Robotics laboratories that teach machines by imitation need recordings of two-handed tasks, made in the room where the task is done. They need a four-arm teleoperation data collection station. An operator stands behind it and guides two leader arms by hand; two follower arms at the front copy the movement, and the station records it together with a view of the work. It drives itself between rooms and carries its own computer.

The operator guides the leaders for an hour at a time and must not carry their weight. Joint positions must be known as soon as power comes on. No cable may hang on an arm, where it could catch a sleeve. The station works indoors, in dry rooms. About 50 are built a year. It charges at an existing dock, whose two rows of spring fingers touch it from behind.

| Target | Limit |
|---|---|
| Payload of each working hand | 1.5 kg, pick and place |
| Reach, shoulder axis to tool mounting face | at least 550 mm |
| Width of object gripped | up to 60 mm |
| Operator's grips at rest | 1.0 to 1.4 m above the floor |
| Width, arms parked lengthwise | at most 850 mm |
| Base at floor level | at most 500 x 500 mm |
| Mass | at most 85 kg |
| Door thresholds | 10 mm |
| Tilt without tipping, any arm position | 10 degrees |
| Recording between charges | 2 hours |
| Supply on board | 24 V, no mains |
| Emergency stop | all drives dead within 1 s; no arm falls freely |
| Dock fingers | 70 and 118 mm above the floor, 5 N a row |
| Build cost | at most 20,000 euros, tooling spread over the first 100 stations |

# The design

## What the arms must hold

I choose an upper arm of 270 mm, a forearm of 290 and a hand of 89, so the reach is 649 mm. The load sits between the fingers, 775 mm from the shoulder at full stretch. There 1.5 kg asks 1.5 × 9.81 × 0.775 = 11.4 N m. The arm's own weight adds about 16, so the shoulder needs about 27.5 N m. By the same estimate the elbow needs 15 and the wrist 4.6.

## Choices that shape the station

| Question | Chosen | Rejected, and why |
|---|---|---|
| Leader arms | the same powered arm as the followers | unpowered arms with sensors only: the operator would carry them |
| Shoulder gearing | 35.9:1 | 9.9:1 gives 1.15 × 9.9 = 11.4 N m at peak, too little; 100:1 makes the rotor feel (100/35.9)² = 7.8 times heavier to the hand |
| Arm cables | inside hollow shafts | outside loops catch sleeves |
| Outer wheels | omni wheels on fixed axles | a castor with 25 mm trail can swing 25 mm inward, which costs 2.6 degrees of tilt |
| Cabinet | bolted slotted profile | a welded steel cabinet is heavier and needs a jig |

The follower plates lie flush with the deck, 770 mm up. The leader plates stand 166 mm higher on 45 degree struts, which puts the resting grips at 1.13 to 1.23 m. Flush with the deck, their lower ends would be at 0.96 m, below the limit.

## One joint, two lengths

Six joints on each of four arms and four tools make 28 drives. All share a 57 mm barrel and a frameless motor of 0.38 N m rated and 1.15 peak. Twelve have three planetary stages (35.9:1), sixteen have two (9.9:1). This repetition serves the cost aim more than any other choice.

| Joint | Needed with 1.5 kg | Rated / peak |
|---|---|---|
| J1, upright | acceleration, and 27.5 × sin 10° = 4.8 N m on a 10 degree slope | 12 / 36 N m |
| J2, shoulder | 27.5 N m | 12 / 36 |
| J3, elbow | 15 | 12 / 36 |
| J4, J5, wrist | 4.6 | 3 / 7 |
| J6, hand | turns the tool about its own axis | 3 / 7 |

The payload is therefore a lift, not a hold. Without a time limit a level hand holds about 0.7 kg, by estimate, and a thermistor in each winding guards the motor.

A second magnet ring on each output lets the board read the joint's true angle at power-on. J2, J3 and J5 are forks with a small bearing opposite the output. J1 can't be a fork, so a second crossed-roller bearing, 60 x 71 mm, carries the arm's overturning moment. Its roller circle is about 65 mm across, against 35 in the module.

At the cabinet, a loaded arm stretched sideways puts about 30 N m on two stub bars. Each hangs on one M6 screw, 12.5 mm above the bar's lower edge: 15 / 0.0125 = 1.2 kN. That is a tenth of the 11.6 kN proof load of class 8.8, and 13 mm of thread, over two diameters, suits the aluminium.

## Hands

An 18-tooth pinion moves two opposed racks, 35 mm each, so the gripper opens 70 mm. At 1 N m each jaw presses with 1 / (2 × 0.009) = 55.6 N. With friction of 0.5 the two pads hold as much, against 15 N of payload. The leader's tool uses the same pinion with two finger rings.

## A small base under a tall load

The mass centre is about 543 mm up, by estimate. Ten degrees needs 543 × tan 10° = 96 mm between it and the wheels' outline. The corner wheels stand as far out as the skirt allows. Parked, the station tips at about 15 degrees. With all four arms stretched the same way and both working hands loaded, about 5 remain. A shell that fills the whole 500 mm square would move the wheels out by at most 36 mm a side, under 4 degrees, which is still too little, so I keep the smaller base. The controller stops the arms before the margin falls below 10 degrees.

Six rigid wheels would lift the drive wheels off the floor. With the front wheels on a 10 mm threshold, the chassis rises 10 × 161/336 = 4.8 mm over the drive wheels. Each therefore hangs on a rocker that drops 7 mm and rises 13. A 120 N gas spring presses it down: 120 × 128/105 = 146 N, plus 32 N of wheel, about 180 N. At a friction of 0.7 the pair pushes with 252 N. Lifting the rear wheels over 10 mm takes about 167 N with the weight centred over the drive wheels, and 237 N with it 35 mm further back, the most that I allow for driving. The springs lock when the brakes are on.

## Power, cables and the stop

The cabinet battery holds 24 × 30 = 720 Wh. Over two hours that is 360 W; the computer and its network take about 85, leaving 69 W an arm. Four arms at full stretch draw 4 × 6.5 = 26 A, and the computer's side 85 / 24 = 3.5: 29.5 A, under the 40 A main fuse. The base has its own battery.

Six loose cores, 3.6 mm as a bunch, run from board to board through liners of 5.4 mm bore. Each length that a joint twists plugs in at both ends. The outgoing CAN pair has its own two-pin socket on every driver board: soldered there, it would need an iron at each change of a worn length. There are no hoses.

The stop button first brakes wheels and arms. After 0.5 s a safety relay cuts all drives, and a resistor across the arm supply makes the motors act as dampers.

## Making 50 a year

| Pieces | Material | Process and what it asks |
|---|---|---|
| Housings, rear covers | 6061 | turned, then milled; round forms |
| Output flanges, turret hubs, idler pins | 7075 | turned |
| Arm links | A356 | investment cast; 2 mm walls, 0.5 mm stock on machined faces |
| Covers, fingers, trays | PA12 | nylon powder printing; snap pegs built in |
| Frame bars | 6063 | sawn and drilled |
| Deck, walls, arm plates | 5052 | laser cut, kept flat |
| Chassis, stays | S235 | laser cut and bent |
| Base shell | ABS | thermoformed; 3 degrees of draft |
| Pinions, racks | C45 | cut teeth |

Thirteen shapes are printed. Moulds at an assumed 5,000 euros each would add 13 × 5,000 / 100 = 650 euros a station, more than the 46 prints cost at an assumed 10 euros each, so the cost aim decides for printing.

## Building and servicing it

Modules are closed and tried on the bench. The base comes first, then the frame with its floor of electrics, then walls, deck and plates. Each arm is built outward from its pedestal, and the harness is plugged in link by link. Covers snap on as each link is finished. A tool comes off by four radial screws. The turret lifts off once the J2 module is out.

## Check against the brief

| Target | Verdict |
|---|---|
| 1.5 kg | Met for a single lift: every joint is under peak (J2 27.5 of 36 N m), but J2 to J5 are over rated torque. Not shown for repeated lifts: J2 heats (27.5 / 12)² = 5.3 times as much as at its rating, so the mean heat of a cycle has to be worked out |
| Reach 550 mm | 649 mm for a single arm; missed when all four stretch one way, where the controller shortens it |
| Grip 60 mm | Met, 70 mm |
| Grips 1.0 to 1.4 m | Met, 1.13 to 1.23 m |
| Width 850 mm | Met, 751 mm over the arm plates |
| Base 500 x 500 mm | Met, 443 x 428 mm with charging bars; the lowered feet must stay within the 500 mm square |
| 85 kg | Met by estimate as drawn, about 70 kg; brakes, feet and balance springs may add 15, which has to be worked out; to be weighed |
| 10 mm threshold | Not shown: up to 237 N needed of 252 N, at an assumed friction; stronger gas springs to be worked out, then tested |
| 10 degrees, any position | Missed mechanically, about 5; held only by the controller's limit |
| 2 hours | Not shown: 69 W an arm is available, and a loaded one at full stretch draws 6.5 × 24 = 156 W. The mean draw has to be worked out, then tested |
| 24 V, no mains | Met |
| Stop | Drives dead after 0.5 s, of 1 s allowed: met. No free fall: missed, as without brakes the arms sink at an estimated 50 degrees/s parked but 170 stretched and loaded, which is too fast; both speeds to be tested |
| Dock | Met, bars at 70 and 118 mm; the fingers push with 10 N, and the wheel brakes hold 2 × 6 / 0.0825 = 145 N |
| Light guiding for an hour | Met out to about three quarters of the reach, by estimate, and missed beyond: at full stretch the empty arm asks 16 N m of J2, over its rated 12. Feel to be tested |
| View of the work | A camera on the mast looks level from 1.05 m; framing to be tested |
| Positions at power-on | Met by the output encoders: the longest travel, 340 degrees, is within their one turn |
| Own drive and computer, dry rooms | Both are on board, and nothing needs sealing; driving between rooms to be tested |
| No cable on the arms | Met |
| 20,000 euros | Not shown; shared modules, printing and sawn profile serve it, but parts, work and tooling must be costed before release |

The arms have no holding brakes yet, so they must be lowered before power is switched off. The twisting harness is a wear part.

## What may still tip, drop or tire

The model that follows lacks three changes. All three must be made before release.

Feet that clear dock, bumper and scanner when raised must come down near the corners of the 500 mm square before the arms stretch: with 40 mm pads they can stand 250 − 20 − 170 = 60 mm further out than the drive wheels, where 96 − 48 = 48 mm are missing. Whether that gives back the full reach, with the brakes' weight on the arms, has to be worked out, then tested at 10 degrees with every arm out.

J2 to J5 and both grippers need spring-applied brakes: 170 degrees/s is 2.3 m/s at the loaded hand, and a dead gripper drops its load. They cost length and current, and with the feet add mass that asks for stronger gas springs. On the motor's shaft J2's brake must hold at least 27.5 / 35.9 = 0.77 N m, plus what the brakes' weight adds; how it fits into the 57 mm barrel has to be worked out.

A balance spring at each leader's J2 must carry at least 16 − 12 = 4 N m at full stretch, plus what the brakes' weight adds. Its size and its seat have to be worked out once that weight is known.

design.py (build123d, millimetres) builds the pieces and their assembly, and ends with product, the parts list, where each made piece names the folder of its shop programs. Part 1 of 5:

FILE: design.py
"""Two leader arms and two follower arms round a cabinet on a wheeled base."""
import math
from collections import defaultdict
from functools import cache

from build123d import *


# Arm
SHOULDER_Z = 115
UPPER_ARM = 270
FOREARM = 290
WRIST_TO_FLANGE = 89
FOLDED_RISE = 22  # of the elbow over the shoulder in the folded arm, degrees
SHOULDER_POSE, ELBOW_POSE = -30, 30
PEDESTAL_TURN = 45
ELBOW_X, ELBOW_Z = -UPPER_ARM * math.cos(math.radians(FOLDED_RISE)), UPPER_ARM * math.sin(math.radians(FOLDED_RISE))
FOOT_SQUARE, FOOT_OFFSET, FOOT_T = 96, 26, 4
PEDESTAL_R, PEDESTAL_BACK, PEDESTAL_H, PEDESTAL_DRAFT = 42.5, -74, 70, 1
FORK_GAP = 32.5  # from the middle to a cheek of shoulder or elbow
CHEEK_T = 4  # of a link where it lies on an output flange
SEAT_T = 3.5  # of a link where it carries a module by its front
CAST_WALL = 2
CAST_STOCK = 0.5
COVER_T = 1.5
ADAPTER_T = 8
JAW_TRAVEL, RING_TRAVEL = 35, 20
RANGES = {"J1": (-180, 120), "J2": (-170, 10), "J3": (-5, 180), "J4": (-150, 150), "J5": (-100, 100), "J6": (-170, 170)}  # from the folded arm
SENSES = {"J1": 1, "J2": -1, "J3": -1, "J4": 1, "J5": -1, "J6": 1}  # about each module's output
OVERTRAVEL = 3  # degrees from the controller's limit to the hard stop

# Joint module: z = 0 is the output face, the body lies toward -z
MODULE_D = 57
SEAMS_Z, SEAM_W, SEAM_DEPTH = {"short": (-9, -40.5), "long": ()}, 0.5, 0.3  # round the barrels that are the arm's skin
NOTCH_ANGLES, NOTCH_Z, NOTCH_W, NOTCH_DEPTH = (135, 225), -38, 4, 1  # across the barrel of a leader's handle
FLANGE_D, FLANGE_PROUD = 34, 4
BEARING_FRONT, BEARING_BACK = -6, -11
GEAR_END = {"short": -24, "long": -38}
RING_TEETH, SUN_TEETH = 92, {"short": (40, 46), "long": (40, 40, 40)}  # of module 0.4, a sun for each stage
RATIO = {size: round(math.prod(1 + RING_TEETH / sun for sun in suns), 1) for size, suns in SUN_TEETH.items()}
MOTOR_ROOM, BACK_T = 23.5, 2.5
MODULE_L = {size: MOTOR_ROOM + BACK_T - end for size, end in GEAR_END.items()}
OUTPUT_PCD, FRONT_PCD, BACK_PCD = 24, 50, 46
SIX, FOUR, CROSS, DIAGONALS = (30, 90, 150, 210, 270, 330), (30, 150, 210, 330), (0, 90, 180, 270), (45, 135, 225, 315)
DOWEL_ANGLE = 120
PRESS, SHRINK, SNUG, SLIP, BOND = 0.05, 0.08, 0.01, 0.03, 0.04  # on the diameter; SNUG is a bearing's interference
PILOT_D, BACK_PILOT_D = 15, 21 - SNUG
BOARD_T = 1.6
WIRE_D, HARNESS_D = 1.3, 3.6  # one loose core of the arm's harness, and all of them bunched

# Cabinet
CABINET_L, CABINET_W = 512, 480
DECK_Z, CABINET_BOTTOM = 770, 246
BAR = 25
PLATE_T, WALL_T, GUSSET_T = 4, 2, 3
EDGE_BREAK = 0.3  # on the open edges of pieces too large to tumble; it is cut but not drawn
PLATE_L, PLATE_W = 270, 160
FOLLOWER_X, LEADER_X, LEADER_RISE = 340, -535, 166
LOW_RAIL_Z = 287
MAST_H = 296
POST_X, RAIL_Y = (CABINET_L - BAR) / 2, (CABINET_W - BAR) / 2
TOP_RAIL_Z = DECK_Z - PLATE_T - BAR / 2
LEADER_RAIL_Z = TOP_RAIL_Z + LEADER_RISE
BEARER_Z = LOW_RAIL_Z - BAR
PLATE_Y = RAIL_Y + FOOT_SQUARE / math.sqrt(2)

# Base
SHELL_BOTTOM, SHELL_EAVES, SHELL_TOP = 35, 197, 215
SHELL_T, SHELL_DRAFT = 2.5, 3
SHELL_REAR, SHELL_FRONT, SHELL_SIDE, BULGE = -252, 173, 203, 11
REAR_R, FRONT_R = 92, 83
WHEEL_D, WHEEL_W, TRACK, WHEEL_X = 165, 45, 340, -45
CHASSIS_Z, CHASSIS_T = 64, 6
CHASSIS_TOP = CHASSIS_Z + CHASSIS_T
BEARER_X, COLUMN_Y = (-150, 60), 120
CORNER_WHEELS = {"front": (130, 125), "rear": (-206, 140)}  # x, y: as far out as the skirt lets them stand

PITCH = {2: 0.4, 2.5: 0.45, 3: 0.5, 4: 0.7, 5: 0.8, 6: 1, 8: 1.25, 10: 1.5, 12: 1.75}
X, Y, Z = Vector(1, 0, 0), Vector(0, 1, 0), Vector(0, 0, 1)
CUT, KEEP = Mode.SUBTRACT, Mode.INTERSECT
SIDES = (-1, 1)


# ---------------------------------------------------------------- Sketches and features

def polar(r, angle, z=0):
    return Vector(r * math.cos(math.radians(angle)), r * math.sin(math.radians(angle)), z)


def bolt_circle(pcd, angles, z):
    return [polar(pcd / 2, a, z) for a in angles]


def across(y):
    """The plane at y, drawn in x and z."""
    return Plane.XZ.offset(-y)


def chamfered(profile):
    """The corners of a turned profile (r, z); a third number chamfers that corner."""
    points = []
    for k, corner in enumerate(profile):
        here = Vector(*corner[:2])
        ways = [(Vector(*profile[n % len(profile)][:2]) - here).normalized() for n in (k - 1, k + 1)]
        points += [here + way * corner[2] for way in ways] if corner[2:] else [here]
    return [(p.X, p.Y) for p in points]


def outline(corners, plane=Plane.XY):
    """A polygon; a third number rounds that corner."""
    with BuildSketch(plane) as sketch:
        Polygon(*[c[:2] for c in corners], align=None)
        for c in corners:
            if c[2:]:
                fillet(sketch.vertices().sort_by_distance((*c[:2], 0))[0], c[2])
    return sketch.sketch


def half_section(profile):
    return outline(chamfered(profile), Plane.XZ)


def oblong(x0, x1, y0, y1, r=0, plane=Plane.XY):
    return outline([(x, y, r) if r else (x, y) for x, y in ((x0, y0), (x1, y0), (x1, y1), (x0, y1))], plane)


def tangents(circles):
    """The outward directions, in degrees, of the straights that lead anticlockwise from each circle (x, y, r) to the next."""
    return [math.degrees(math.atan2(b[1] - a[1], b[0] - a[0]) - math.acos((a[2] - b[2]) / math.dist(a[:2], b[:2])))
            for a, b in zip(circles, [*circles[1:], circles[0]])]


def belt(circles, plane=Plane.XY, inset=0):
    """An outline of arcs and their tangents, anticlockwise round circles (x, y, r); a negative r is a hollow."""
    ways, count = tangents(circles), len(circles)
    on = lambda k, angle: Vector(*circles[k % count][:2]) + polar(circles[k % count][2] - inset, angle)
    with BuildSketch(plane) as sketch:
        with BuildLine():
            for k in range(count):
                turn = (ways[k] - ways[k - 1]) % 360 - (360 if circles[k][2] < 0 else 0)
                ThreePointArc(on(k, ways[k - 1]), on(k, ways[k - 1] + turn / 2), on(k, ways[k]))
                Line(on(k, ways[k]), on(k + 1, ways[k]))
        make_face()
    return sketch.sketch


def block(x0, x1, y0, y1, z0, z1, r=0, mode=Mode.ADD):
    """A block between these faces, its upright edges rounded by r."""
    return extrude(oblong(*sorted((x0, x1)), *sorted((y0, y1)), r, Plane.XY.offset(z0)), z1 - z0, dir=Z, mode=mode)


def boss(d, at, along, length, mode=Mode.ADD):
    with BuildSketch(Plane(Vector(at), z_dir=along)) as sketch:
        Circle(d / 2)
    return extrude(sketch.sketch, length, dir=along, mode=mode)


def hexagon(flats, z):
    with BuildSketch(Plane.XY.offset(z)) as sketch:
        RegularPolygon(flats / 2, 6, major_radius=False)
    return sketch.sketch


def drilled(spots, along, d, depth, **more):
    return [dict(at=Vector(p), along=Vector(along), d=d, depth=depth, **more) for p in spots]


def tapped(spots, along, size, length):
    return drilled(spots, along, size - PITCH[size], length + 2 * PITCH[size], tap=size, tap_depth=length)


def reamed(spots, along, d, depth):
    return drilled(spots, along, d - 0.2, depth, ream=d, countersink=d + 0.6)


def counterbored(spots, along, d, depth):
    return drilled(spots, along, d, depth, flat=True)


def seen_from(plane, holes):
    """Holes that are given on a plane, in the coordinates of the piece."""
    return [{**h, "at": plane.from_local_coords(h["at"]), "along": plane.from_local_coords(h["along"]) - plane.origin} for h in holes]


def cut_holes(holes):
    """Drills, reams, taps and countersinks; a thread is plain at its major diameter."""
    tools = []
    for h in holes:
        r, depth = h.get("ream", h["d"]) / 2, h["depth"]
        mouth = h.get("tap", 2 * r) / 2
        sink = h.get("countersink", 2 * mouth) / 2
        wall = [(sink, 0), (mouth, sink - mouth), (mouth, h.get("tap_depth", depth)), (r, h.get("tap_depth", depth)), (r, depth)]
        point = 0 if h.get("flat") else r / math.tan(math.radians(59))
        plane = Plane(h["at"], z_dir=h["along"])
        corners = [plane.from_local_coords((u, 0, v)) for u, v in dict.fromkeys([(0, 0), *wall, (0, depth + point)])]
        tools.append(Solid.revolve(Face(Wire.make_polygon(corners)), 360, Axis(h["at"], h["along"])))
    add(tools, mode=CUT)


# ---------------------------------------------------------------- Standard parts

CAP_HEADS = {3: (5.5, 2.5), 4: (7, 3), 5: (8.5, 4), 6: (10, 5)}  # ISO 4762: head, key
BUTTON_HEADS = {3: (5.7, 2), 4: (7.6, 2.5), 5: (9.5, 3)}  # ISO 7380
SUNK_KEYS = {2.5: 1.5, 3: 2, 4: 2.5}  # ISO 10642
WASHER = (5.3, 10, 1)  # ISO 7089 M5
SHOULDER_SCREWS, SHOULDER_L = {8: (6, 11, 13, 5.5, 4), 10: (8, 13, 16, 7, 5), 16: (12, 18, 24, 11, 8)}, 25.1  # ISO 7379: thread, its length, head, its height, key


def shank(d, length):
    return [(0, -length), (d / 2, -length, 0.1 * d)]


@cache
def make_cap_screw(d, length):
    head, key = CAP_HEADS[d]
    with BuildPart() as screw:
        revolve(half_section([*shank(d, length), (d / 2, 0), (head / 2, 0), (head / 2, d, 0.1 * d), (0, d)]))
        extrude(hexagon(key, d), -0.55 * d, mode=CUT)
    return screw.part


@cache
def make_button_screw(d, length):
    head, key = BUTTON_HEADS[d]
    with BuildPart() as screw:
        revolve(half_section([*shank(d, length), (d / 2, 0), (head / 2, 0), (head / 2, 0.15 * d), (0.42 * d, 0.55 * d), (0, 0.55 * d)]))
        extrude(hexagon(key, 0.55 * d), -0.4 * d, mode=CUT)
    return screw.part


@cache
def make_sunk_screw(d, length):
    with BuildPart() as screw:
        revolve(half_section([*shank(d, length), (d / 2, -0.62 * d), (1.12 * d, 0), (0, 0)]))
        extrude(hexagon(SUNK_KEYS[d], 0), -0.44 * d, mode=CUT)
    return screw.part


@cache
def make_pan_screw(d, length):
    with BuildPart() as screw:
        revolve(half_section([*shank(d, length), (d / 2, 0), (0.95 * d, 0), (0.95 * d, 0.8 * d, 0.3 * d), (0, 0.8 * d)]))
        with Locations((0, 0, 0.8 * d)):
            Box(d, 0.25 * d, d, mode=CUT)
            Box(0.25 * d, d, d, mode=CUT)
    return screw.part


@cache
def make_set_screw(d, length):
    with BuildPart() as screw:
        revolve(half_section([*shank(d, length), (d / 2, 0, 0.1 * d), (0, 0)]))
        extrude(hexagon(d / 2, 0), -0.6 * d, mode=CUT)
    return screw.part


@cache
def make_shoulder_screw(d, shoulder=SHOULDER_L):
    """z = 0 is the face that its shoulder seats on."""
    thread, length, head, height, key = SHOULDER_SCREWS[d]
    top = shoulder + height
    with BuildPart() as screw:
        revolve(half_section([*shank(thread, length), (thread / 2, 0), (d / 2 - SLIP, 0), (d / 2 - SLIP, shoulder), (head / 2, shoulder), (head / 2, top, 1), (0, top)]))
        extrude(hexagon(key, top), -0.6 * height, mode=CUT)
    return screw.part


@cache
def make_nut(d, flats, height):
    with BuildPart() as nut:
        extrude(hexagon(flats, 0), height)
        boss(d, (0, 0, 0), Z, height, CUT)
    return nut.part


@cache
def make_lock_nut(d, flats, height):
    with BuildPart() as nut:
        extrude(hexagon(flats, 0), height)
        revolve(half_section([(0, height), (0.47 * flats, height), (0.4 * flats, height + 0.3 * d), (0, height + 0.3 * d)]))
        boss(d, (0, 0, 0), Z, height + d, CUT)
    return nut.part


@cache
def make_dowel(length):
    with BuildPart() as dowel:  # m6 in an H7 hole; both are drawn at 3
        revolve(half_section([(0, 0), (1.5, 0, 0.3), (1.5, length, 0.3), (0, length)]))
    return dowel.part


STANDOFF_D, STANDOFF_L = 4.2, 8


@cache
def make_standoff():
    with BuildPart() as standoff:
        boss(STANDOFF_D, (0, 0, 0), Z, STANDOFF_L)
        boss(3, (0, 0, 0), Z, STANDOFF_L, CUT)
    return standoff.part


@cache
def make_ring(bore, d, width):
    """A bearing's ring, a ring magnet or a sleeve, standing on z = 0."""
    with BuildPart() as ring:
        boss(d, (0, 0, 0), Z, width)
        boss(bore, (0, 0, 0), Z, width, CUT)
    return ring.part


# A bearing is drawn as two rings that nearly meet, without its balls or rollers
def make_inner_ring(bore, outside, width):
    return make_ring(bore, (bore + outside) / 2 - 0.05, width)


def make_outer_ring(bore, outside, width):
    return make_ring((bore + outside) / 2 + 0.05, outside, width)


# ---------------------------------------------------------------- Joint module

STATOR_D, SHIELD_D, GEAR_D, TUBE_D, TUBE_BORE = 50, 48, 44, 8, 6
CROSS_ROLLER = (30, 41, 5)  # CRBT305A: bore, outside, width
# The short flange's hub ends inside the inner ring, so that the link's four screws, at 1.2 N m, clamp the ring with the carrier.
# A long module's link has a second bearing, and its carrier lies on the hub
HUB_RELIEF = {"short": 0.15, "long": 0}
ROTOR_BEARING = (12, 21, 7)  # 3801
IDLER_BEARING = (15, 21, 4)  # 6702
SUN_BORE, SUN_FLAT, SUN_HUB, MAGNET_BORE = 11, 5.1, 3, 26
STACK_FRONT, STACK_BACK, WINDING = -4, -12, 1.5  # from the gearing's end; the winding stands out at both ends
# The encoder rings: bore, outside, and front and back from the gearing's end. The rotor's has ten pole pairs, so its field dies away
# within a few millimetres; the output's has one pair and lies 8.5 further in. Each sensor gets about 15 times more field from its
# own ring along the track than from the other one.
ROTOR_CODE, OUTPUT_CODE = (29, 33, -12.5, -14), (7.6, 12, -13.5, -16.5)
ROTOR_SENSOR_R, OUTPUT_SENSOR_R = 17, 9
COVER_FLOOR, RIM_SCREW_Z, WIRE_Z, DRIVER_Z = 4.7, 6, 7, 9  # from the module's back
DRIVER_SEAT_D, DRIVER_PLAY, DRIVER_BORE, DRIVER_TAB_D, POCKET_D = 52, 0.2, 13, 54, 41
BOARD_RING_T, BOARD_RING_BORE, DRIVER_PCD, DRIVER_ANGLES = 1.5, 48.4, 45.4, (-75, 75)
HEAD_NOTCH_W, HEAD_NOTCH_Z = 6, 7  # in the cover's spigot, over each of the board's screws
HEAT_PAD_T, HEAT_PAD_SQUEEZE, HEAT_PAD_END = 1, 0.25, 2  # squeezed by 9 to 41% on boards of 1.44 to 1.76
SPIGOT_Z = DRIVER_Z - HEAT_PAD_T + HEAT_PAD_SQUEEZE
LEDGE_Z = DRIVER_Z + BOARD_T + BOARD_RING_T
BAY_ROOT, BAY_HALF_W, BAY_R = 14, 12, 3  # the notch in housing and cover through which the harness is plugged in
BAY_NECK_HALF_W = 11.2  # behind the sockets the cover's notch is narrower, so that a lid's barbs pass the housing freely
# On the driver board, seen from behind
MOUTH_X, SOCKETS = 20, {"Power socket": (4, -5.15), "CAN socket": (2, 7.15)}  # Pico-Lock 2.0: pins, y
OUTLET_MOUTH, CAN_OUTLET, MOTOR_LEADS, THERMISTOR_AT = (-4.5, 13.7), (-4.5, -12), [(-17.5, k * 4.6) for k in (-1, 0, 1)], (-9, 16.3)
CHANNEL_X, CHANNEL_END, CHANNEL_W, CHANNEL_WALL, CHANNEL_SQUEEZE = -11, 6, HARNESS_D - 0.4, 2.4, 0.5  # in the harness clamp
EYELET_BORE, EYELET_T, EYELET_SPIGOT = 4.6, 0.8, 0.2
LEAD_L = MOTOR_ROOM + BACK_T - DRIVER_Z - BOARD_T + STACK_BACK - WINDING  # from the winding to the board
LOCK_SCREW_ANGLE, LOCK_SCREW_Z, LOCK_SCREW_L = 300, -14, 6  # bites on the ring gear
FOREARM_ANGLES, FORK_ANGLES = (90, 180, 270), (60, 120, 240, 300)  # of the screws by which a link holds a rear cover
STOP_PIN_Z, STOP_PIN_R, STOP_SLOT_R, STOP_SLOT_W = -2.3, 12, 18, 5
STOP_SCREW_ANGLE, STOP_GROOVE_W = 90, 4
LUG_W, LUG_H, LUG_SPREAD, LUG_ROOT_R = STOP_SLOT_W - 0.4, 3.7, 3, 16  # the spread is in degrees, to each side
PILOT_DEPTH, BUSH_BORE, BUSH_REACH = 4, 13, 3  # the harness's plugs pass the bush, and a puller's hook gets behind it
LINK_DOWEL_AT, LINK_DOWEL_L = polar(OUTPUT_PCD / 2, DOWEL_ANGLE, BEARING_BACK - 3), 20  # through link, flange and carrier; it stands proud to be pulled


def driver_seat(size):
    return LEDGE_Z - MODULE_L[size]


def housing_profile(size):
    gear, end, seat = GEAR_END[size], GEAR_END[size] - MOTOR_ROOM, (CROSS_ROLLER[1] - SNUG) / 2
    return [(19, -FLANGE_PROUD), (MODULE_D / 2, -FLANGE_PROUD, 0.6), (MODULE_D / 2, end, 0.3), (DRIVER_SEAT_D / 2, end, 0.4),
            (DRIVER_SEAT_D / 2, driver_seat(size)), (STATOR_D / 2, driver_seat(size), 0.3),
            (STATOR_D / 2, gear + STACK_FRONT), (SHIELD_D / 2, gear + STACK_FRONT, 0.3), (SHIELD_D / 2, gear), (GEAR_D / 2, gear, 0.3),
            (GEAR_D / 2, BEARING_BACK), (seat, BEARING_BACK, 0.3), (seat, BEARING_FRONT), (19, BEARING_FRONT)]


def rim_holes(d, z):
    """Four countersunk M2.5 screws pass a rim of this diameter."""
    return [h for a in DIAGONALS for h in drilled([polar(d / 2, a, z)], -polar(1, a), 2.7, 4.5, countersink=5.8)]


def rim_threads(d, z):
    return [h for a in DIAGONALS for h in tapped([polar(d / 2, a, z)], -polar(1, a), 2.5, 7)]


def housing_holes(size):
    lock = tapped([polar(MODULE_D / 2, LOCK_SCREW_ANGLE, LOCK_SCREW_Z)], -polar(1, LOCK_SCREW_ANGLE), 3, 8)
    front = sorted({*SIX, *CROSS}) if size == "long" else SIX
    return tapped(bolt_circle(FRONT_PCD, front, -FLANGE_PROUD), -Z, 3, 6.5) + rim_holes(MODULE_D, RIM_SCREW_Z - MODULE_L[size]) + lock


def cut_bay(z0, z1, half=BAY_HALF_W):
    block(BAY_ROOT, MODULE_D, -half, half, z0, z1, BAY_R, CUT)


@cache
def make_housing(size):
    with BuildPart() as housing:
        revolve(half_section(housing_profile(size)))
        cut_bay(-MODULE_L[size], driver_seat(size))
        for z in SEAMS_Z[size]:
            revolve(oblong(MODULE_D / 2 - SEAM_DEPTH, MODULE_D, z - SEAM_W / 2, z + SEAM_W / 2, plane=Plane.XZ), mode=CUT)
        cut_holes(housing_holes(size))
    return housing.part


@cache
def make_handle_housing():
    with BuildPart() as housing:
        add(make_housing("short"))
        with Locations([Rot(0, 0, angle) * Pos(MODULE_D / 2, 0, NOTCH_Z) for angle in NOTCH_ANGLES]):
            Box(2 * NOTCH_DEPTH, MODULE_D, NOTCH_W, mode=CUT)
    return housing.part


def flange_profile(size):
    gear, hub, hub_end = GEAR_END[size], (CROSS_ROLLER[0] + SNUG) / 2, BEARING_BACK + HUB_RELIEF[size]
    collar, (code_bore, _, code_front, code_back) = STOP_SLOT_R + LUG_W / 2 + 0.3, OUTPUT_CODE
    rim = [(collar, 0), (collar, -LUG_H), (FLANGE_D / 2, -LUG_H)] if size == "long" else [(FLANGE_D / 2, 0, 0.4)]
    return [(PILOT_D / 2, 0, 0.3), *rim, (FLANGE_D / 2, BEARING_FRONT), (hub, BEARING_FRONT), (hub, hub_end, 0.3),
            (TUBE_D / 2, hub_end), (TUBE_D / 2, gear + code_front), (code_bore / 2, gear + code_front),
            (code_bore / 2, gear + code_back), (TUBE_BORE / 2, gear + code_back, 0.3), (TUBE_BORE / 2, -PILOT_DEPTH, 1), (PILOT_D / 2, -PILOT_DEPTH)]


def flange_holes(size):
    stop_pin = drilled([(FLANGE_D / 2, 0, STOP_PIN_Z)], -X, 3.1, FLANGE_D / 2 - STOP_PIN_R) if size == "short" else []
    return drilled(bolt_circle(OUTPUT_PCD, SIX, 0), -Z, 3.2, 12) + reamed(bolt_circle(OUTPUT_PCD, [DOWEL_ANGLE], 0), -Z, 3, 12) + stop_pin


@cache
def make_flange(size):
    """The output flange; its tube guards the harness and carries the output encoder's ring back to the board.
    The long one's collar is milled away but for the stop lug, which fits the round ends of its slot."""
    with BuildPart() as flange:
        revolve(half_section(flange_profile(size)))
        if size == "long":
            with BuildSketch() as waste:
                Circle(MODULE_D / 2)
                Circle(LUG_ROOT_R, mode=CUT)
                SlotArc(Edge.make_circle(STOP_SLOT_R, start_angle=-LUG_SPREAD, end_angle=LUG_SPREAD), LUG_W, mode=CUT)
                fillet(waste.vertices().filter_by(lambda v: abs(Vector(v).length - LUG_ROOT_R) < 0.01), 1.6)
            extrude(amount=FLANGE_PROUD, dir=-Z, mode=CUT)
        cut_holes(flange_holes(size))
    return flange.part


@cache
def make_liner(size):
    """The harness twists in this sleeve, which lines the flange's tube."""
    with BuildPart() as liner:
        length = -PILOT_DEPTH - GEAR_END[size] - OUTPUT_CODE[3]
        boss(TUBE_BORE + 0.09, (0, 0, -PILOT_DEPTH), -Z, length)
        boss(TUBE_BORE - 0.6, (0, 0, -PILOT_DEPTH), -Z, length, CUT)
    return liner.part


def make_code_ring(bore, outside, front, back):
    return make_ring(bore + BOND, outside, front - back)


# The bought reducer has six planets a stage. Behind its output plate lie 7.5 mm for faces of 3.2 and 2.5 and one carrier (short),
# or 21.5 for faces of 10, 4.5 and 2.5 and two carriers (long); at peak torque the teeth's roots bear 100 and 160 MPa.
# It is drawn as ring, output plate and one column for the suns, without planets and teeth
CARRIER_T = 5.5


@cache
def make_ring_gear(size):
    stages = BEARING_BACK - CARRIER_T - 0.2
    with BuildPart() as gear:
        revolve(half_section([(18, BEARING_BACK), ((GEAR_D + SHRINK) / 2, BEARING_BACK, 0.5), ((GEAR_D + SHRINK) / 2, GEAR_END[size]),
                              (8.1, GEAR_END[size]), (8.1, stages), (17.1, stages), (17.1, BEARING_BACK - 1)]))
    return gear.part


@cache
def make_carrier():
    with BuildPart() as carrier:
        revolve(half_section([(4.6, 0), (17, 0), (17, -CARRIER_T), (8.1, -CARRIER_T), (8.1, -1.5), (4.6, -1.5)]))
        cut_holes(counterbored(bolt_circle(OUTPUT_PCD, (*SIX, DOWEL_ANGLE), 0), -Z, 3, CARRIER_T))
    return carrier.part


@cache
def make_sun(size):
    gear = GEAR_END[size]
    with BuildPart() as sun:
        revolve(half_section([(4.3, BEARING_BACK - 1.7), (8, BEARING_BACK - 1.7), (8, gear + 0.3), (SUN_BORE / 2, gear + 0.3),
                              (SUN_BORE / 2, gear + SUN_HUB), (4.3, gear + SUN_HUB)]))
        block(SUN_FLAT, 6, -3, 3, gear + 0.3, gear + SUN_HUB)
    return sun.part


SHIELD_PROFILE = [(9.3, 0), ((SHIELD_D + SHRINK) / 2, 0, 0.4), ((SHIELD_D + SHRINK) / 2, -2), (12.3, -2), (12.3, -8),
                  ((ROTOR_BEARING[1] - SNUG) / 2, -8, 0.3), ((ROTOR_BEARING[1] - SNUG) / 2, -1), (9.3, -1)]


@cache
def make_bearing_shield():
    with BuildPart() as shield:
        revolve(half_section(SHIELD_PROFILE))
    return shield.part


ROTOR_SHAFT_PROFILE = [(4.3, SUN_HUB), ((SUN_BORE - BOND) / 2, SUN_HUB, 0.3), ((SUN_BORE - BOND) / 2, 0), ((ROTOR_BEARING[0] + SNUG) / 2, -0.8),
                       ((ROTOR_BEARING[0] + SNUG) / 2, -8), (7.2, -8), (7.2, -8.6), (MAGNET_BORE / 2, -8.6, 0.3), (MAGNET_BORE / 2, STACK_BACK),
                       (15.5, STACK_BACK), (15.5, ROTOR_CODE[2]), (ROTOR_CODE[0] / 2, ROTOR_CODE[2]), (ROTOR_CODE[0] / 2, ROTOR_CODE[3], 0.3),
                       (7.5, ROTOR_CODE[3]), (7.5, STACK_BACK), (4.3, STACK_BACK)]
SHAFT_FLAT_X, SHAFT_FLAT_Z = SUN_FLAT - BOND / 2, 0.2


@cache
def make_rotor_shaft():
    with BuildPart() as shaft:
        revolve(half_section(ROTOR_SHAFT_PROFILE))
        block(SHAFT_FLAT_X, 6, -3, 3, SHAFT_FLAT_Z, SUN_HUB, mode=CUT)
    return shaft.part


@cache
def make_stator():
    r = (STATOR_D - BOND) / 2
    with BuildPart() as stator:
        revolve(half_section([(16.9, STACK_FRONT + WINDING), (23, STACK_FRONT + WINDING), (23, STACK_FRONT), (r, STACK_FRONT, 0.3), (r, STACK_BACK),
                              (23, STACK_BACK), (23, STACK_BACK - WINDING), (16.9, STACK_BACK - WINDING)]))
        for spot in MOTOR_LEADS:  # the three ends of the winding, which are soldered through the board
            boss(0.9, (*spot, STACK_BACK - WINDING), -Z, LEAD_L)
    return stator.part


# A joint's cover has a bore for a pilot or the idler bearing; a tool's has a collar that goes over the tool adapter
ADAPTER_D, COLLAR_BORE, COLLAR_L, COLLAR_SCREW_Z = 52, 45, 7.3, -4
COVER_BACKS = {"rear": [(BACK_PILOT_D / 2, 0, 0.3), (BACK_PILOT_D / 2, IDLER_BEARING[2]), (9.5, IDLER_BEARING[2])],
               "tool": [(ADAPTER_D / 2, 0), (ADAPTER_D / 2, -COLLAR_L, 0.3), (COLLAR_BORE / 2, -COLLAR_L, 0.4), (COLLAR_BORE / 2, 0), (9.5, 0)]}


def cover_profile(kind):
    spigot = (DRIVER_SEAT_D - SLIP) / 2
    return [(POCKET_D / 2, SPIGOT_Z), (spigot, SPIGOT_Z, 0.4), (spigot, BACK_T), (MODULE_D / 2, BACK_T, 0.3), (MODULE_D / 2, 0, 0.5),
            *COVER_BACKS[kind], (9.5, COVER_FLOOR), (POCKET_D / 2, COVER_FLOOR)]


def cover_holes(kind):
    mount = rim_holes(ADAPTER_D, COLLAR_SCREW_Z) if kind == "tool" else tapped(bolt_circle(BACK_PCD, FOREARM_ANGLES + FORK_ANGLES, 0), Z, 3, 6)
    return rim_threads(DRIVER_SEAT_D, RIM_SCREW_Z) + mount


@cache
def make_cover(kind):
    """Its spigot takes the driver board's heat through the pad, and its floor presses the harness clamp."""
    with BuildPart() as cover:
        revolve(half_section(cover_profile(kind)))
        cut_bay(-COLLAR_L, WIRE_Z, BAY_NECK_HALF_W)
        cut_bay(WIRE_Z, SPIGOT_Z)
        with BuildSketch(Plane.XY.offset(HEAD_NOTCH_Z)):
            for angle in DRIVER_ANGLES:
                Rectangle(MODULE_D / 2, HEAD_NOTCH_W, rotation=angle, align=(Align.MIN, Align.CENTER))
        extrude(amount=SPIGOT_Z - HEAD_NOTCH_Z, mode=CUT)
        cut_holes(cover_holes(kind))
    return cover.part


@cache
def make_heat_pad():
    """A soft gap pad on the bridge's side of the board; it holds nothing."""
    with BuildPart() as pad:
        boss(DRIVER_SEAT_D - 1, (0, 0, 0), Z, HEAT_PAD_T)
        boss(POCKET_D, (0, 0, 0), Z, HEAT_PAD_T, CUT)
        block(HEAT_PAD_END, MODULE_D, -MODULE_D, MODULE_D, 0, HEAT_PAD_T, mode=CUT)
    return pad.part


def driver_outline():
    """A disc whose tab clocks it in the housing's bay."""
    with BuildSketch() as sketch:
        Rectangle(DRIVER_TAB_D, 2 * BAY_HALF_W - DRIVER_PLAY, align=(Align.MIN, Align.CENTER))
        Circle(DRIVER_TAB_D / 2, mode=KEEP)
        Circle((DRIVER_SEAT_D - DRIVER_PLAY) / 2)
    return sketch.sketch


BOARD_RING_HOLES, DRIVER_SCREW_HOLE, RING_LUG_W = tapped(bolt_circle(DRIVER_PCD, DRIVER_ANGLES, BOARD_RING_T), -Z, 2, BOARD_RING_T + 1), 2.3, 5


@cache
def make_board_ring():
    """Bonded on the housing's ledge. The driver board is screwed to its two lugs, so the encoders keep their zero whatever the board's thickness."""
    with BuildPart() as ring:
        with BuildSketch():
            add(driver_outline())
            Circle(BOARD_RING_BORE / 2, mode=CUT)
            for angle in DRIVER_ANGLES:
                SlotCenterPoint(polar(DRIVER_SEAT_D / 2, angle), polar(DRIVER_PCD / 2, angle), RING_LUG_W)
            add(driver_outline(), mode=KEEP)
        extrude(amount=BOARD_RING_T, dir=Z)
        cut_holes(BOARD_RING_HOLES)
    return ring.part


@cache
def make_driver_board():
    with BuildPart() as board:
        extrude(driver_outline(), BOARD_T, dir=Z)
        boss(DRIVER_BORE, (0, 0, 0), Z, BOARD_T, CUT)
        cut_holes(drilled(bolt_circle(DRIVER_PCD, DRIVER_ANGLES, 0), Z, DRIVER_SCREW_HOLE, BOARD_T))
    return board.part


@cache
def make_harness_clamp():
    """Stands on the driver board. Its eyelet keeps the harness off the turning liner's edge; its angled channel, which the cover closes
    and squeezes, grips the cores, so that no twist or pull reaches their plugs."""
    height, half, bore = DRIVER_Z - COVER_FLOOR + CHANNEL_SQUEEZE, CHANNEL_W / 2 + CHANNEL_WALL, EYELET_BORE / 2
    spigot, rim = (DRIVER_BORE - DRIVER_PLAY) / 2, DRIVER_BORE / 2 + 0.7
    with BuildPart() as clamp:
        block(CHANNEL_X - half, CHANNEL_X + half, -half, CHANNEL_END, 0, height, 1.5)
        with BuildSketch(Plane.XY.offset(EYELET_T)):
            with BuildLine() as way:
                FilletPolyline((0, 0), (CHANNEL_X, 0), (CHANNEL_X, 2 * CHANNEL_END), radius=3.2 * WIRE_D)
            SlotArc(way.wire(), CHANNEL_W)
        extrude(amount=height, dir=Z, mode=CUT)
        block(CHANNEL_X, -bore - 2, -half, half, 0, EYELET_T)
        revolve(outline([(bore, -EYELET_SPIGOT), (spigot, -EYELET_SPIGOT), (spigot, 0), (rim, 0), (rim, EYELET_T), (bore, EYELET_T, EYELET_T)], Plane.XZ))
    return clamp.part


LID_PLAY, LID_LEG_T, LID_LEG_H, LID_BARB = 0.2, 1.3, 1.9, 0.6


@cache
def make_bay_lid(kind):
    """Closes the bay flush where a module is the arm's skin. Two legs catch behind the wall of the cover's pocket, and let go when a blade
    lifts the lid by its notch. A tool's lid also covers the gap in the collar."""
    low, half, inside = -COLLAR_L if kind == "tool" else LID_PLAY / 2, BAY_NECK_HALF_W - LID_PLAY, DRIVER_TAB_D + LID_PLAY
    leg, catch = COVER_FLOOR + LID_PLAY, [(math.sqrt((POCKET_D / 2 - 0.1) ** 2 - y ** 2), y) for y in (half, half + LID_PLAY + LID_BARB)]
    tip = catch[1][0] - 3
    with BuildPart() as lid:
        block(BAY_ROOT, MODULE_D, LID_PLAY - BAY_HALF_W, BAY_HALF_W - LID_PLAY, BACK_T + LID_PLAY, LEDGE_Z - LID_PLAY / 2)
        boss(inside, (0, 0, 0), Z, LEDGE_Z, CUT)
        block(BAY_ROOT, MODULE_D, -half, half, low, leg - 0.8, BAY_R)
        with BuildSketch(Plane.XY.offset(low + COVER_T * (kind == "tool"))):
            Circle(inside / 2)
            Rectangle(MODULE_D, 2 * (half - LID_LEG_T), mode=KEEP)
        extrude(amount=LEDGE_Z, mode=CUT)
        if kind == "tool":
            boss(COLLAR_BORE + LID_PLAY, (0, 0, low), Z, COLLAR_L + LID_PLAY, CUT)
        for side in SIDES:
            edge = [(MODULE_D / 2, half), *catch, (catch[1][0] - 0.6, catch[1][1]), (tip, half - 0.4), (tip, half - LID_LEG_T), (MODULE_D / 2, half - LID_LEG_T)]
            extrude(outline([(x, side * y) for x, y in edge], Plane.XY.offset(leg)), LID_LEG_H, dir=Z)
        boss(MODULE_D, (0, 0, low), Z, LEDGE_Z - low, KEEP)
        block(MODULE_D / 2 - 0.5, MODULE_D, -3, 3, BACK_T, BACK_T + 1.2, mode=CUT)
    return lid.part


SOCKET_DEPTH = 7.6


@cache
def make_harness_socket(pins):
    """Pico-Lock 2.0, side entry: it lies on z = 0 and opens toward +x at x = 0."""
    half = pins + 2
    with BuildPart() as socket:
        block(-SOCKET_DEPTH, 0, -half, half, 0, 2)
        block(-6, 0, 0.8 - half, half - 0.8, 0.3, 1.7, mode=CUT)
    return socket.part


PILOT_BUSH_PROFILE = [(BUSH_BORE / 2, CHEEK_T, 0.3), ((PILOT_D + PRESS) / 2, CHEEK_T), ((PILOT_D + PRESS) / 2, 0.6), ((PILOT_D - SLIP) / 2, 0.2),
                      ((PILOT_D - SLIP) / 2, -BUSH_REACH, 0.4), (BUSH_BORE / 2, -BUSH_REACH)]


@cache
def make_pilot_bush():
    """Goes in from outside, so that a fork can slide over its module and still be centred on the flange."""
    with BuildPart() as bush:
        revolve(half_section(PILOT_BUSH_PROFILE))
    return bush.part


@cache
def make_pilot_grommet():
    """Grips the harness where its twisted length ends, and lets it out over a bell mouth."""
    r = (BUSH_BORE + PRESS) / 2
    with BuildPart() as grommet:
        revolve(outline([(HARNESS_D / 2, -BUSH_REACH), (r, -BUSH_REACH), (r, CHEEK_T), (HARNESS_D / 2, CHEEK_T, 4)], Plane.XZ))
    return grommet.part


IDLER_SEAT_D, IDLER_GAP, IDLER_BORE, CAP_CATCH_Z = 16, 1, 12, 1.5
IDLER_PIN_PROFILE = [(IDLER_BORE / 2 + 0.5, IDLER_BEARING[2]), ((IDLER_BEARING[0] - SLIP) / 2, IDLER_BEARING[2], 0.4), ((IDLER_BEARING[0] - SLIP) / 2, 0),
                     ((IDLER_SEAT_D - SLIP) / 2, 0, 0.2), ((IDLER_SEAT_D - SLIP) / 2, -IDLER_GAP - CHEEK_T), (10, -IDLER_GAP - CHEEK_T), (10, -6.5, 0.3),
                     (IDLER_BORE / 2, -6.5), (IDLER_BORE / 2, CAP_CATCH_Z), (IDLER_BORE / 2 + 0.5, CAP_CATCH_Z)]


@cache
def make_idler_pin():
    """Slides through the cheek into the idler bearing, up to its collar, so that fitting it loads neither the balls nor the fork"""
    with BuildPart() as pin:
        revolve(half_section(IDLER_PIN_PROFILE))
    return pin.part


def output_holes(plane, angles, top=CHEEK_T):
    """What a link has where it lies on an output flange: screw holes, the pilot's and the dowel's."""
    return seen_from(plane, drilled(bolt_circle(OUTPUT_PCD, angles, top), -Z, 3.2, top + 1) + reamed([(0, 0, top)], -Z, PILOT_D, top + 1)
                     + reamed(bolt_circle(OUTPUT_PCD, [DOWEL_ANGLE], top), -Z, 3, top + 1))


def front_holes(plane, angles):
    """What a link has where it carries a module by its front."""
    return seen_from(plane, drilled(bolt_circle(FRONT_PCD, angles, SEAT_T - FLANGE_PROUD), -Z, 3.2, SEAT_T + 0.5, countersink=6.72))


def back_screws(angles, grip):
    """Where the heads lie of the screws that hold a short module by its rear cover, through so much of a link."""
    return bolt_circle(BACK_PCD, angles, -MODULE_L["short"] - grip)


GROOVE_W, GROOVE_DEPTH, GROOVE_REACH = 8, 4, 23


def cable_groove(seat):
    """Leads the harness under a short module's cover from its axis to its bay."""
    with BuildSketch(seat.offset(-MODULE_L["short"] - GROOVE_DEPTH)) as sketch:
        SlotCenterPoint((GROOVE_REACH / 2, 0), (GROOVE_REACH, 0), GROOVE_W)
    extrude(sketch.sketch, 2 * GROOVE_DEPTH, dir=seat.z_dir, mode=CUT)


def stop_slot(joint, seat, out, spread=LUG_SPREAD):
    """The arc in a seat that the flange's stop lug or pin runs in: plane, radius, width, from, to."""
    pin = seat.x_dir.get_signed_angle(out.x_dir, seat.z_dir)
    low, high = sorted(pin + SENSES[joint] * end for end in RANGES[joint])
    return seat.offset(-FLANGE_PROUD), STOP_SLOT_R, STOP_SLOT_W, low - spread - OVERTRAVEL, high + spread + OVERTRAVEL


def stop_groove(joint, out):
    """The arc in a link that runs over the stop screw in its module's front."""
    reach = RANGES[joint][1] + OVERTRAVEL - 1
    return Plane(out.offset(-1).origin, out.x_dir, -out.z_dir), FRONT_PCD / 2, STOP_GROOVE_W, -STOP_SCREW_ANGLE - reach, -STOP_SCREW_ANGLE + reach


def cut_arc(floor, r, width, start, end):
    with BuildSketch(floor) as sketch:
        SlotArc(Edge.make_circle(r, start_angle=start, end_angle=end), width)
    extrude(sketch.sketch, SEAT_T, dir=floor.z_dir, mode=CUT)


def back_face(x):
    """Faces a link at x, all but the pilot for the rear cover."""
    with BuildSketch(Plane.YZ.offset(x)) as sketch:
        Circle(MODULE_D)
        Circle((BACK_PILOT_D - SLIP) / 2, mode=CUT)
    extrude(sketch.sketch, 4, dir=X, mode=CUT)


def idler_hole(plane, size):
    return seen_from(plane, reamed([(0, 0, -MODULE_L[size] - IDLER_GAP - CHEEK_T)], Z, IDLER_SEAT_D, CHEEK_T + 1))


TAIL_SLOT_W = 5


def tail_slot(plane, way):
    """Open from the pilot's hole to the cheek's rear edge, so that a fork slides on past the harness that hangs out of the flange."""
    extrude(oblong(0, MODULE_D, -TAIL_SLOT_W / 2, TAIL_SLOT_W / 2, plane=Plane(plane.origin, way, plane.z_dir)), 20, dir=plane.z_dir, mode=CUT)


def fork_holes(plane, angles, size):
    """A fork in one piece: the pilot's hole is reamed through the idler's, in line with it."""
    pilot = seen_from(plane, reamed([(0, 0, 0)], Z, PILOT_D, CHEEK_T + 1))
    return [h for h in output_holes(plane, angles) if h.get("ream") != PILOT_D] + idler_hole(plane, size) + pilot


# ---------------------------------------------------------------- Arm; each link is drawn as it lies in the folded arm

# Each module's output face in the link that carries it (x toward its bay), and in the link that it turns
WRIST_SETBACK, BEND_OUTPUT_Z = 37, -27
J1_SEAT = Plane((0, 0, PEDESTAL_H + FLANGE_PROUD - SEAT_T), x_dir=-X, z_dir=Z)
J1_OUT = Plane(J1_SEAT.origin, x_dir=-Y, z_dir=Z)
J2_SEAT = Plane((0, FORK_GAP, SHOULDER_Z), x_dir=-Z, z_dir=Y)
J2_OUT = Plane((0, FORK_GAP, 0), x_dir=-X, z_dir=Y)
J3_SEAT = Plane((ELBOW_X, FORK_GAP, ELBOW_Z), x_dir=(1, 0, -1), z_dir=Y)
J3_OUT = Plane((0, FORK_GAP, 0), x_dir=X, z_dir=Y)
J4_SEAT = Plane((FOREARM - WRIST_SETBACK, 0, 0), x_dir=-Z, z_dir=X)
J4_OUT = Plane((-WRIST_SETBACK, 0, 0), x_dir=-Z, z_dir=X)
J5_SEAT = Plane((0, 0, BEND_OUTPUT_Z), x_dir=-X, z_dir=-Z)
J6_SEAT = Plane((WRIST_TO_FLANGE, 0, 0), x_dir=-Z, z_dir=X)
TOOL_SEAT = Plane((WRIST_TO_FLANGE + ADAPTER_T + MODULE_L["short"], 0, 0), x_dir=-Y, z_dir=X)
TOOL_BAY_ANGLE, ADAPTER_BAY_ANGLE = 120, 30  # where the bay of the tool's module lies, on the tool and on the last flange
SEAT_BORE, FLANGE_BORE = MODULE_D + 0.2, FLANGE_D + 1
STOP_ARCS = {"J1": stop_slot("J1", J1_SEAT, J1_OUT), "J2": stop_slot("J2", J2_SEAT, J2_OUT), "J3": stop_slot("J3", J3_SEAT, J3_OUT),
             "J4": stop_groove("J4", J4_OUT), "J5": stop_slot("J5", J5_SEAT, J5_SEAT, -1), "J6": stop_groove("J6", Plane.XY)}

FEET = [(-FOOT_OFFSET + i * FOOT_SQUARE / 2, k * FOOT_SQUARE / 2) for i in SIDES for k in SIDES]
PEDESTAL_SCREWS = [(x, side * y) for x, y in ((-68, 36.5), (12, 35)) for side in SIDES]
BASE_BOARD = (-71, -41, -31, 31)
BASE_BOARD_SCREWS = [(-56, -26), (-56, 26)]
LIGHT_PLUG, KEY_PLUG, RUN_PLUG, HUB_PLUG, SUPPLY_PLUG, BASE_PIGTAIL = (-66.5, -20), (-66.5, 20), (-66.2, 27), (-65.5, -27), (-46, -24), (-44, 5)
FEED_X, FEED_D, ARM_CABLE_D, USB_CABLE_D, RUN_CABLE_D = -33.5, 14, 5, 3, 2  # where the arm's cables come up
ARM_CABLES = {ARM_CABLE_D: -3, USB_CABLE_D: 1.5, RUN_CABLE_D: 4.5}  # how far each lies aside of their common way
KEY_D, KEY_Y, KEY_Z = 8, 24, 30  # the button that frees the arm or holds its pose
KEY_PLANE = Plane((PEDESTAL_BACK + (KEY_Z - FOOT_T + CAST_STOCK) * math.tan(math.radians(PEDESTAL_DRAFT)), KEY_Y, KEY_Z), x_dir=Y,
                  z_dir=(-1, 0, math.tan(math.radians(PEDESTAL_DRAFT))))
# The turret's own bearing takes the arm's overturning moment: about 120 N m static, against 36. A hub clamps its inner ring on a land of the
# pedestal, by four screws that are reached through the shoulder. With these and the output screws undone, the turret lifts off
TURRET_BEARING, TURRET_LAND_D, TURRET_FLOAT = (60, 71, 5), 64, 0.15  # CRBT605A; the hub finds the module's axis within its float, and is tightened last
TURRET_Z, TURRET_GROOVE_Z, TURRET_HUB_BORE, TURRET_LIP_T, TURRET_SCREW_Z = J1_SEAT.origin.Z, PEDESTAL_H - 1, 42, 1.2, 73.5
J1_PILOT_D, J1_PILOT_Z = MODULE_D + 2 * SLIP, PEDESTAL_H - SEAT_T - 2.5
LIGHT_L, LIGHT_H, LIGHT_DEPTH, LIGHT_Z = 62, 3, 6, 40
USB_W, USB_H, USB_Z = 13, 7, 11.5
FOOT_HOLES = drilled([(*p, 0) for p in PEDESTAL_SCREWS], Z, 4.3, 5, countersink=8.96) + reamed([(*p, 0) for p in BASE_BOARD_SCREWS], Z, STANDOFF_D, 5)


def pedestal_plan(z, inset=0):
    r = PEDESTAL_R - inset
    with BuildSketch(Plane.XY.offset(z)) as plan:
        Circle(r)
        with Locations((PEDESTAL_BACK + inset, 0)):
            Rectangle(-PEDESTAL_BACK - inset, 2 * r, align=(Align.MIN, Align.CENTER))
        fillet(plan.vertices().group_by(Axis.X)[0], 6 - inset)
    return plan.sketch

@cache
def make_foot_plate():
    with BuildPart() as foot:
        extrude(pedestal_plan(0), FOOT_T)
        with BuildSketch():
            for x, y in FEET:
                with Locations((x, y * 0.75)):
                    SlotCenterToCenter(abs(y) / 2, 14, rotation=90)
        extrude(amount=FOOT_T)
        cut_holes(FOOT_HOLES + drilled([(*p, 0) for p in FEET], Z, 5.5, 5) + drilled([(FEED_X, 0, 0)], Z, FEED_D, 5))
    return foot.part


@cache
def make_foot_grommet():
    """Grips the arm's three cables"""
    r = FEED_D / 2
    with BuildPart() as grommet:
        revolve(half_section([(0, -1.5), (r + 0.8, -1.5), (r + 0.8, 0), (r, 0), (r, FOOT_T), (r + 0.8, FOOT_T), (r - 0.5, FOOT_T + 1.5), (0, FOOT_T + 1.5)]))
        for d, aside in ARM_CABLES.items():
            boss(d, (0, aside, -2), Z, FOOT_T + 4, CUT)
    return grommet.part


def pedestal_rib(x, y):
    """The boss of a screw, run out into the nearest wall"""
    low, way = FOOT_T - CAST_STOCK, Vector(x, y).normalized() if x > 0 else Vector(-1, math.copysign(1, y)).normalized()
    with BuildPart() as rib:
        extrude(belt([(x, y, 4), (x + 12 * way.X, y + 12 * way.Y, 5 if x > 0 else 9)], Plane.XY.offset(low)), PEDESTAL_H - 1.5 - low)
        extrude(pedestal_plan(low, 0.8), PEDESTAL_H, taper=PEDESTAL_DRAFT, mode=KEEP)
    return rib.part


@cache
def pedestal_casting():
    low, ceiling = FOOT_T - CAST_STOCK, PEDESTAL_H - CAST_WALL
    with BuildPart() as casting:
        extrude(pedestal_plan(low), PEDESTAL_H - low, taper=PEDESTAL_DRAFT)
        fillet(casting.edges().group_by(Axis.Z)[-1], 3)
        extrude(pedestal_plan(low, CAST_WALL), ceiling - low, taper=PEDESTAL_DRAFT, mode=CUT)
        fillet(casting.edges().filter_by_position(Axis.Z, ceiling - 0.01, ceiling + 0.01), 1)
        seat, pilot, land = PEDESTAL_H - SEAT_T - CAST_STOCK, J1_PILOT_D / 2 - CAST_STOCK, TURRET_LAND_D / 2
        revolve(half_section([(0, seat), (pilot, seat), (pilot, J1_PILOT_Z, 1), (land, J1_PILOT_Z), (land, TURRET_Z + CAST_STOCK),
                              (pilot, TURRET_Z + CAST_STOCK), (pilot, PEDESTAL_H), (0, PEDESTAL_H)]))
        for x, y in PEDESTAL_SCREWS:
            add(pedestal_rib(x, y))
    return casting.part


PEDESTAL_HOLES = drilled(bolt_circle(FRONT_PCD, FOUR + CROSS, TURRET_GROOVE_Z), -Z, 3.2, SEAT_T) + tapped([(*p, FOOT_T) for p in PEDESTAL_SCREWS], Z, 4, 10)
KEY_HOLE = seen_from(KEY_PLANE, drilled([(0, 0, 0)], -Z, KEY_D + 0.2, CAST_WALL + 1))


@cache
def make_pedestal():
    with BuildPart() as pedestal:
        add(pedestal_casting())
        block(-90, 60, -60, 60, 0, FOOT_T, mode=CUT)
        boss(J1_PILOT_D, (0, 0, FOOT_T), Z, PEDESTAL_H - SEAT_T - FOOT_T, CUT)
        boss(FLANGE_BORE, (0, 0, FOOT_T), Z, PEDESTAL_H, CUT)
        boss(2 * PEDESTAL_R, (0, 0, TURRET_Z), Z, 1, CUT)
        with BuildSketch(Plane.XY.offset(TURRET_GROOVE_Z)):
            Circle((TURRET_BEARING[0] + TURRET_FLOAT) / 2)
            Circle(TURRET_HUB_BORE / 2 - 1, mode=CUT)
        extrude(amount=SEAT_T, mode=CUT)
        with BuildSketch(Plane.YZ.offset(PEDESTAL_BACK - 1)):
            with Locations((0, LIGHT_Z)):
                SlotOverall(LIGHT_L, LIGHT_H + 0.1)
            with Locations((0, USB_Z)):
                SlotOverall(USB_W, USB_H)
        extrude(amount=4.5, mode=CUT)
        cut_arc(*STOP_ARCS["J1"])
        cut_holes(PEDESTAL_HOLES + KEY_HOLE)
    return pedestal.part


TURRET_HUB_R, TURRET_LIP_Z = (TURRET_BEARING[0] + SNUG) / 2, TURRET_Z + TURRET_BEARING[2]
TURRET_HUB_LOW, TURRET_HUB_TOP = TURRET_GROOVE_Z + 0.1, TURRET_LIP_Z + TURRET_LIP_T
TURRET_HUB_PROFILE = [(TURRET_HUB_BORE / 2, TURRET_HUB_TOP, 0.3), (TURRET_LAND_D / 2, TURRET_HUB_TOP, 0.3), (TURRET_LAND_D / 2, TURRET_LIP_Z),
                      (TURRET_HUB_R, TURRET_LIP_Z), (TURRET_HUB_R, TURRET_HUB_LOW, 0.4), (TURRET_HUB_BORE / 2, TURRET_HUB_LOW, 0.3)]
TURRET_HUB_HOLES = (counterbored(bolt_circle(FRONT_PCD, CROSS, TURRET_HUB_TOP), -Z, 6, TURRET_HUB_TOP - TURRET_SCREW_Z)
                    + drilled(bolt_circle(FRONT_PCD, CROSS, TURRET_SCREW_Z), -Z, 3.4, 5) + drilled(bolt_circle(FRONT_PCD, FOUR, TURRET_HUB_TOP), -Z, 6, 8))


@cache
def make_turret_hub():
    """The heads of the module's own screws stand in its plain holes, and clock it"""
    with BuildPart() as hub:
        revolve(half_section(TURRET_HUB_PROFILE))
        cut_holes(TURRET_HUB_HOLES)
    return hub.part


@cache
def make_light_strip():
    with BuildPart() as strip:
        block(0, LIGHT_DEPTH, (LIGHT_H - LIGHT_L) / 2, (LIGHT_L - LIGHT_H) / 2, 0, LIGHT_H)
    return strip.part


@cache
def make_pose_button():
    with BuildPart() as button:
        revolve(half_section([(0, 1.6), (3, 1.6, 0.3), (3, 1), (5, 1, 0.5), (5, 0), (KEY_D / 2, 0), (KEY_D / 2, -8), (3.2, -8), (3.2, -12), (0, -12)]))
    return button.part


@cache
def make_led_tape():
    """Shines into the strip's inner edge"""
    with BuildPart() as tape:
        block(LIGHT_DEPTH, LIGHT_DEPTH + 1.5, -25, 25, 0, LIGHT_H)
    return tape.part


TURRET_D, TURRET_TOP, CRADLE_R, CRADLE_TOP, CRADLE_HALF_W = 78, 81, 31, 106, 22
SHOULDER_RIBS_Z = (84, 90)
TURRET_CEILING = TURRET_HUB_TOP + 0.8
TURRET_SEAT_DEPTH = TURRET_BEARING[2] + 0.3  # the outer ring finds its own height here; its retaining compound cures with all the turret's screws tight
KEY_WAYS = drilled(bolt_circle(FRONT_PCD, DIAGONALS, TURRET_CEILING), Z, 6, 19)  # over the hub's screws with J1 at 45 degrees; the module of J2 covers them
SHOULDER_HOLES = output_holes(J1_OUT, SIX) + front_holes(J2_SEAT, SIX) + KEY_WAYS
SPOT_D = 31  # the face that the output screws bear on
WAY_HALF_W = 7  # of a cable way that the harness's plugs pass


@cache
def shoulder_casting():
    low, wall = J1_OUT.origin.Z, FORK_GAP - FLANGE_PROUD
    seat, ledge = TURRET_BEARING[1] / 2 - CAST_STOCK, low + TURRET_BEARING[2] - CAST_STOCK
    flank = [(CRADLE_HALF_W, TURRET_TOP - 1), (CRADLE_HALF_W, 89), (CRADLE_R - 0.5, CRADLE_TOP - 3), (CRADLE_R - 0.5, CRADLE_TOP)]
    with BuildPart() as casting:
        revolve(half_section([(0, low - CAST_STOCK), (18, low - CAST_STOCK), (18, TURRET_CEILING), (seat - 1.5, TURRET_CEILING), (seat - 1.5, ledge), (seat, ledge),
                              (seat, low + 0.5, 0.8), (TURRET_D / 2, low + 0.5), (TURRET_D / 2, TURRET_TOP, 0.6), (0, TURRET_TOP)]))
        extrude(outline(flank + [(-x, z) for x, z in flank[::-1]], across(-wall)), 2 * wall + SEAT_T, dir=Y)
        boss(2 * CRADLE_R, (0, wall - CAST_STOCK, SHOULDER_Z), Y, SEAT_T + CAST_STOCK)
        for z, reach in zip(SHOULDER_RIBS_Z, (24, 26)):
            block(-reach, -20, -wall, wall, z, z + 2.5)
        boss(SEAT_BORE + 0.6, (0, wall - CAST_STOCK, SHOULDER_Z), -Y, 70, CUT)
        boss(SPOT_D + 0.6, (0, 0, low + CHEEK_T + CAST_STOCK), Z, 30, CUT)
        block(-WAY_HALF_W, WAY_HALF_W, -wall - 1, 0, TURRET_CEILING + CAST_WALL, SHOULDER_Z, mode=CUT)  # cable way
    return casting.part


@cache
def make_shoulder():
    with BuildPart() as shoulder:
        add(shoulder_casting())
        boss(40, J1_OUT.origin, -Z, 1, CUT)
        with BuildSketch(J1_OUT):
            Circle((TURRET_BEARING[1] + BOND) / 2)
            Circle(TURRET_BEARING[0] / 2, mode=CUT)
        extrude(amount=TURRET_SEAT_DEPTH, mode=CUT)
        boss(SPOT_D, J1_OUT.origin + Z * CHEEK_T, Z, 2, CUT)
        boss(SEAT_BORE, J2_SEAT.origin - Y * FLANGE_PROUD, -Y, 2, CUT)
        boss(FLANGE_BORE, J2_SEAT.origin, -Y, 6, CUT)
        cut_arc(*STOP_ARCS["J2"])
        cut_holes(SHOULDER_HOLES)
    return shoulder.part


# Upper arm: two cast shells. Outlines in x and z, as circles that the edges are tangent to
UPPER_HALF_W, UPPER_TAPER, UPPER_WAIST = 43.5, 3.5, 20
UPPER_EDGE = [(0, 0, 31.5), (-175, 77, -30), (ELBOW_X, ELBOW_Z, 30.5), (-203, 28, 12)]
UPPER_FACE = [(0, 0, 30.5), (-175, 77, -32), (ELBOW_X, ELBOW_Z, 27), (-203, 26, 5)]
BEVEL_FOOT = [(-62, 52.5, 15), (-184, 104, 29), (-174.5, 77.3, 29.6)]
BEVEL_TOP = [(-70, 41, 15), (-196, 97, 29), (-180, 68, 30)]
HUB_R, UPPER_GAP_X = 31, -44
HUB_SEAM_Y, HUB_SEAM_STEP = 28, 0.4  # a ring is set off at each end of the elbow's hub
HUB_VENT_D, HUB_VENTS = 2.5, [(140, 18), (200, 18), (125, -22)]  # angle from x toward z, and y
UPPER_SCREWS = [(-55, 21), (-55, -10), (-135, 16), (-226, 57)]
UPPER_DOWEL = (-108, 9)
UPPER_PEGS = [(-84, 8), (-165, 24), (-212, 43)]
PEG_HOLE, PEG_L, PEG_BOSS = 8.3, 11, 12
LEG_T, BARB, BARB_W = 2, 0.4, 5  # of a snap peg, which lets go at about 20 N
PRY_D = 4  # a notch for a blade in the cover's edge beside each peg


def upper_width(x, z):
    return UPPER_HALF_W - math.tan(math.radians(UPPER_TAPER)) * (x * ELBOW_X + z * ELBOW_Z) / UPPER_ARM


def upper_face(depth):
    """The right shell's outer face, which leans in toward the elbow, or a plane so far under it."""
    along, up = Vector(1, UPPER_HALF_W - upper_width(1, 0), 0), Vector(0, UPPER_HALF_W - upper_width(0, 1), 1)
    return Plane((0, depth - UPPER_HALF_W, 0), x_dir=along, z_dir=along.cross(up))


def upper_body(wall, depth):
    with BuildPart() as body:
        extrude(belt(UPPER_EDGE, across(CAST_STOCK), wall), UPPER_WAIST + CAST_STOCK, dir=-Y)
        loft([belt(UPPER_EDGE, across(-UPPER_WAIST), wall), belt(UPPER_FACE, upper_face(depth), wall)], ruled=True)
        loft([belt(BEVEL_FOOT, across(3 - UPPER_WAIST), -1.2 * wall), belt(BEVEL_TOP, upper_face(-1), -1.2 * wall)], ruled=True, mode=CUT)
        if wall:
            block(UPPER_GAP_X - 2.5, 40, -50, 5, -40, 45, mode=CUT)
            block(ELBOW_X - 6, 0, -50, 5, -40, ELBOW_Z - 7, mode=KEEP)
    return body.part
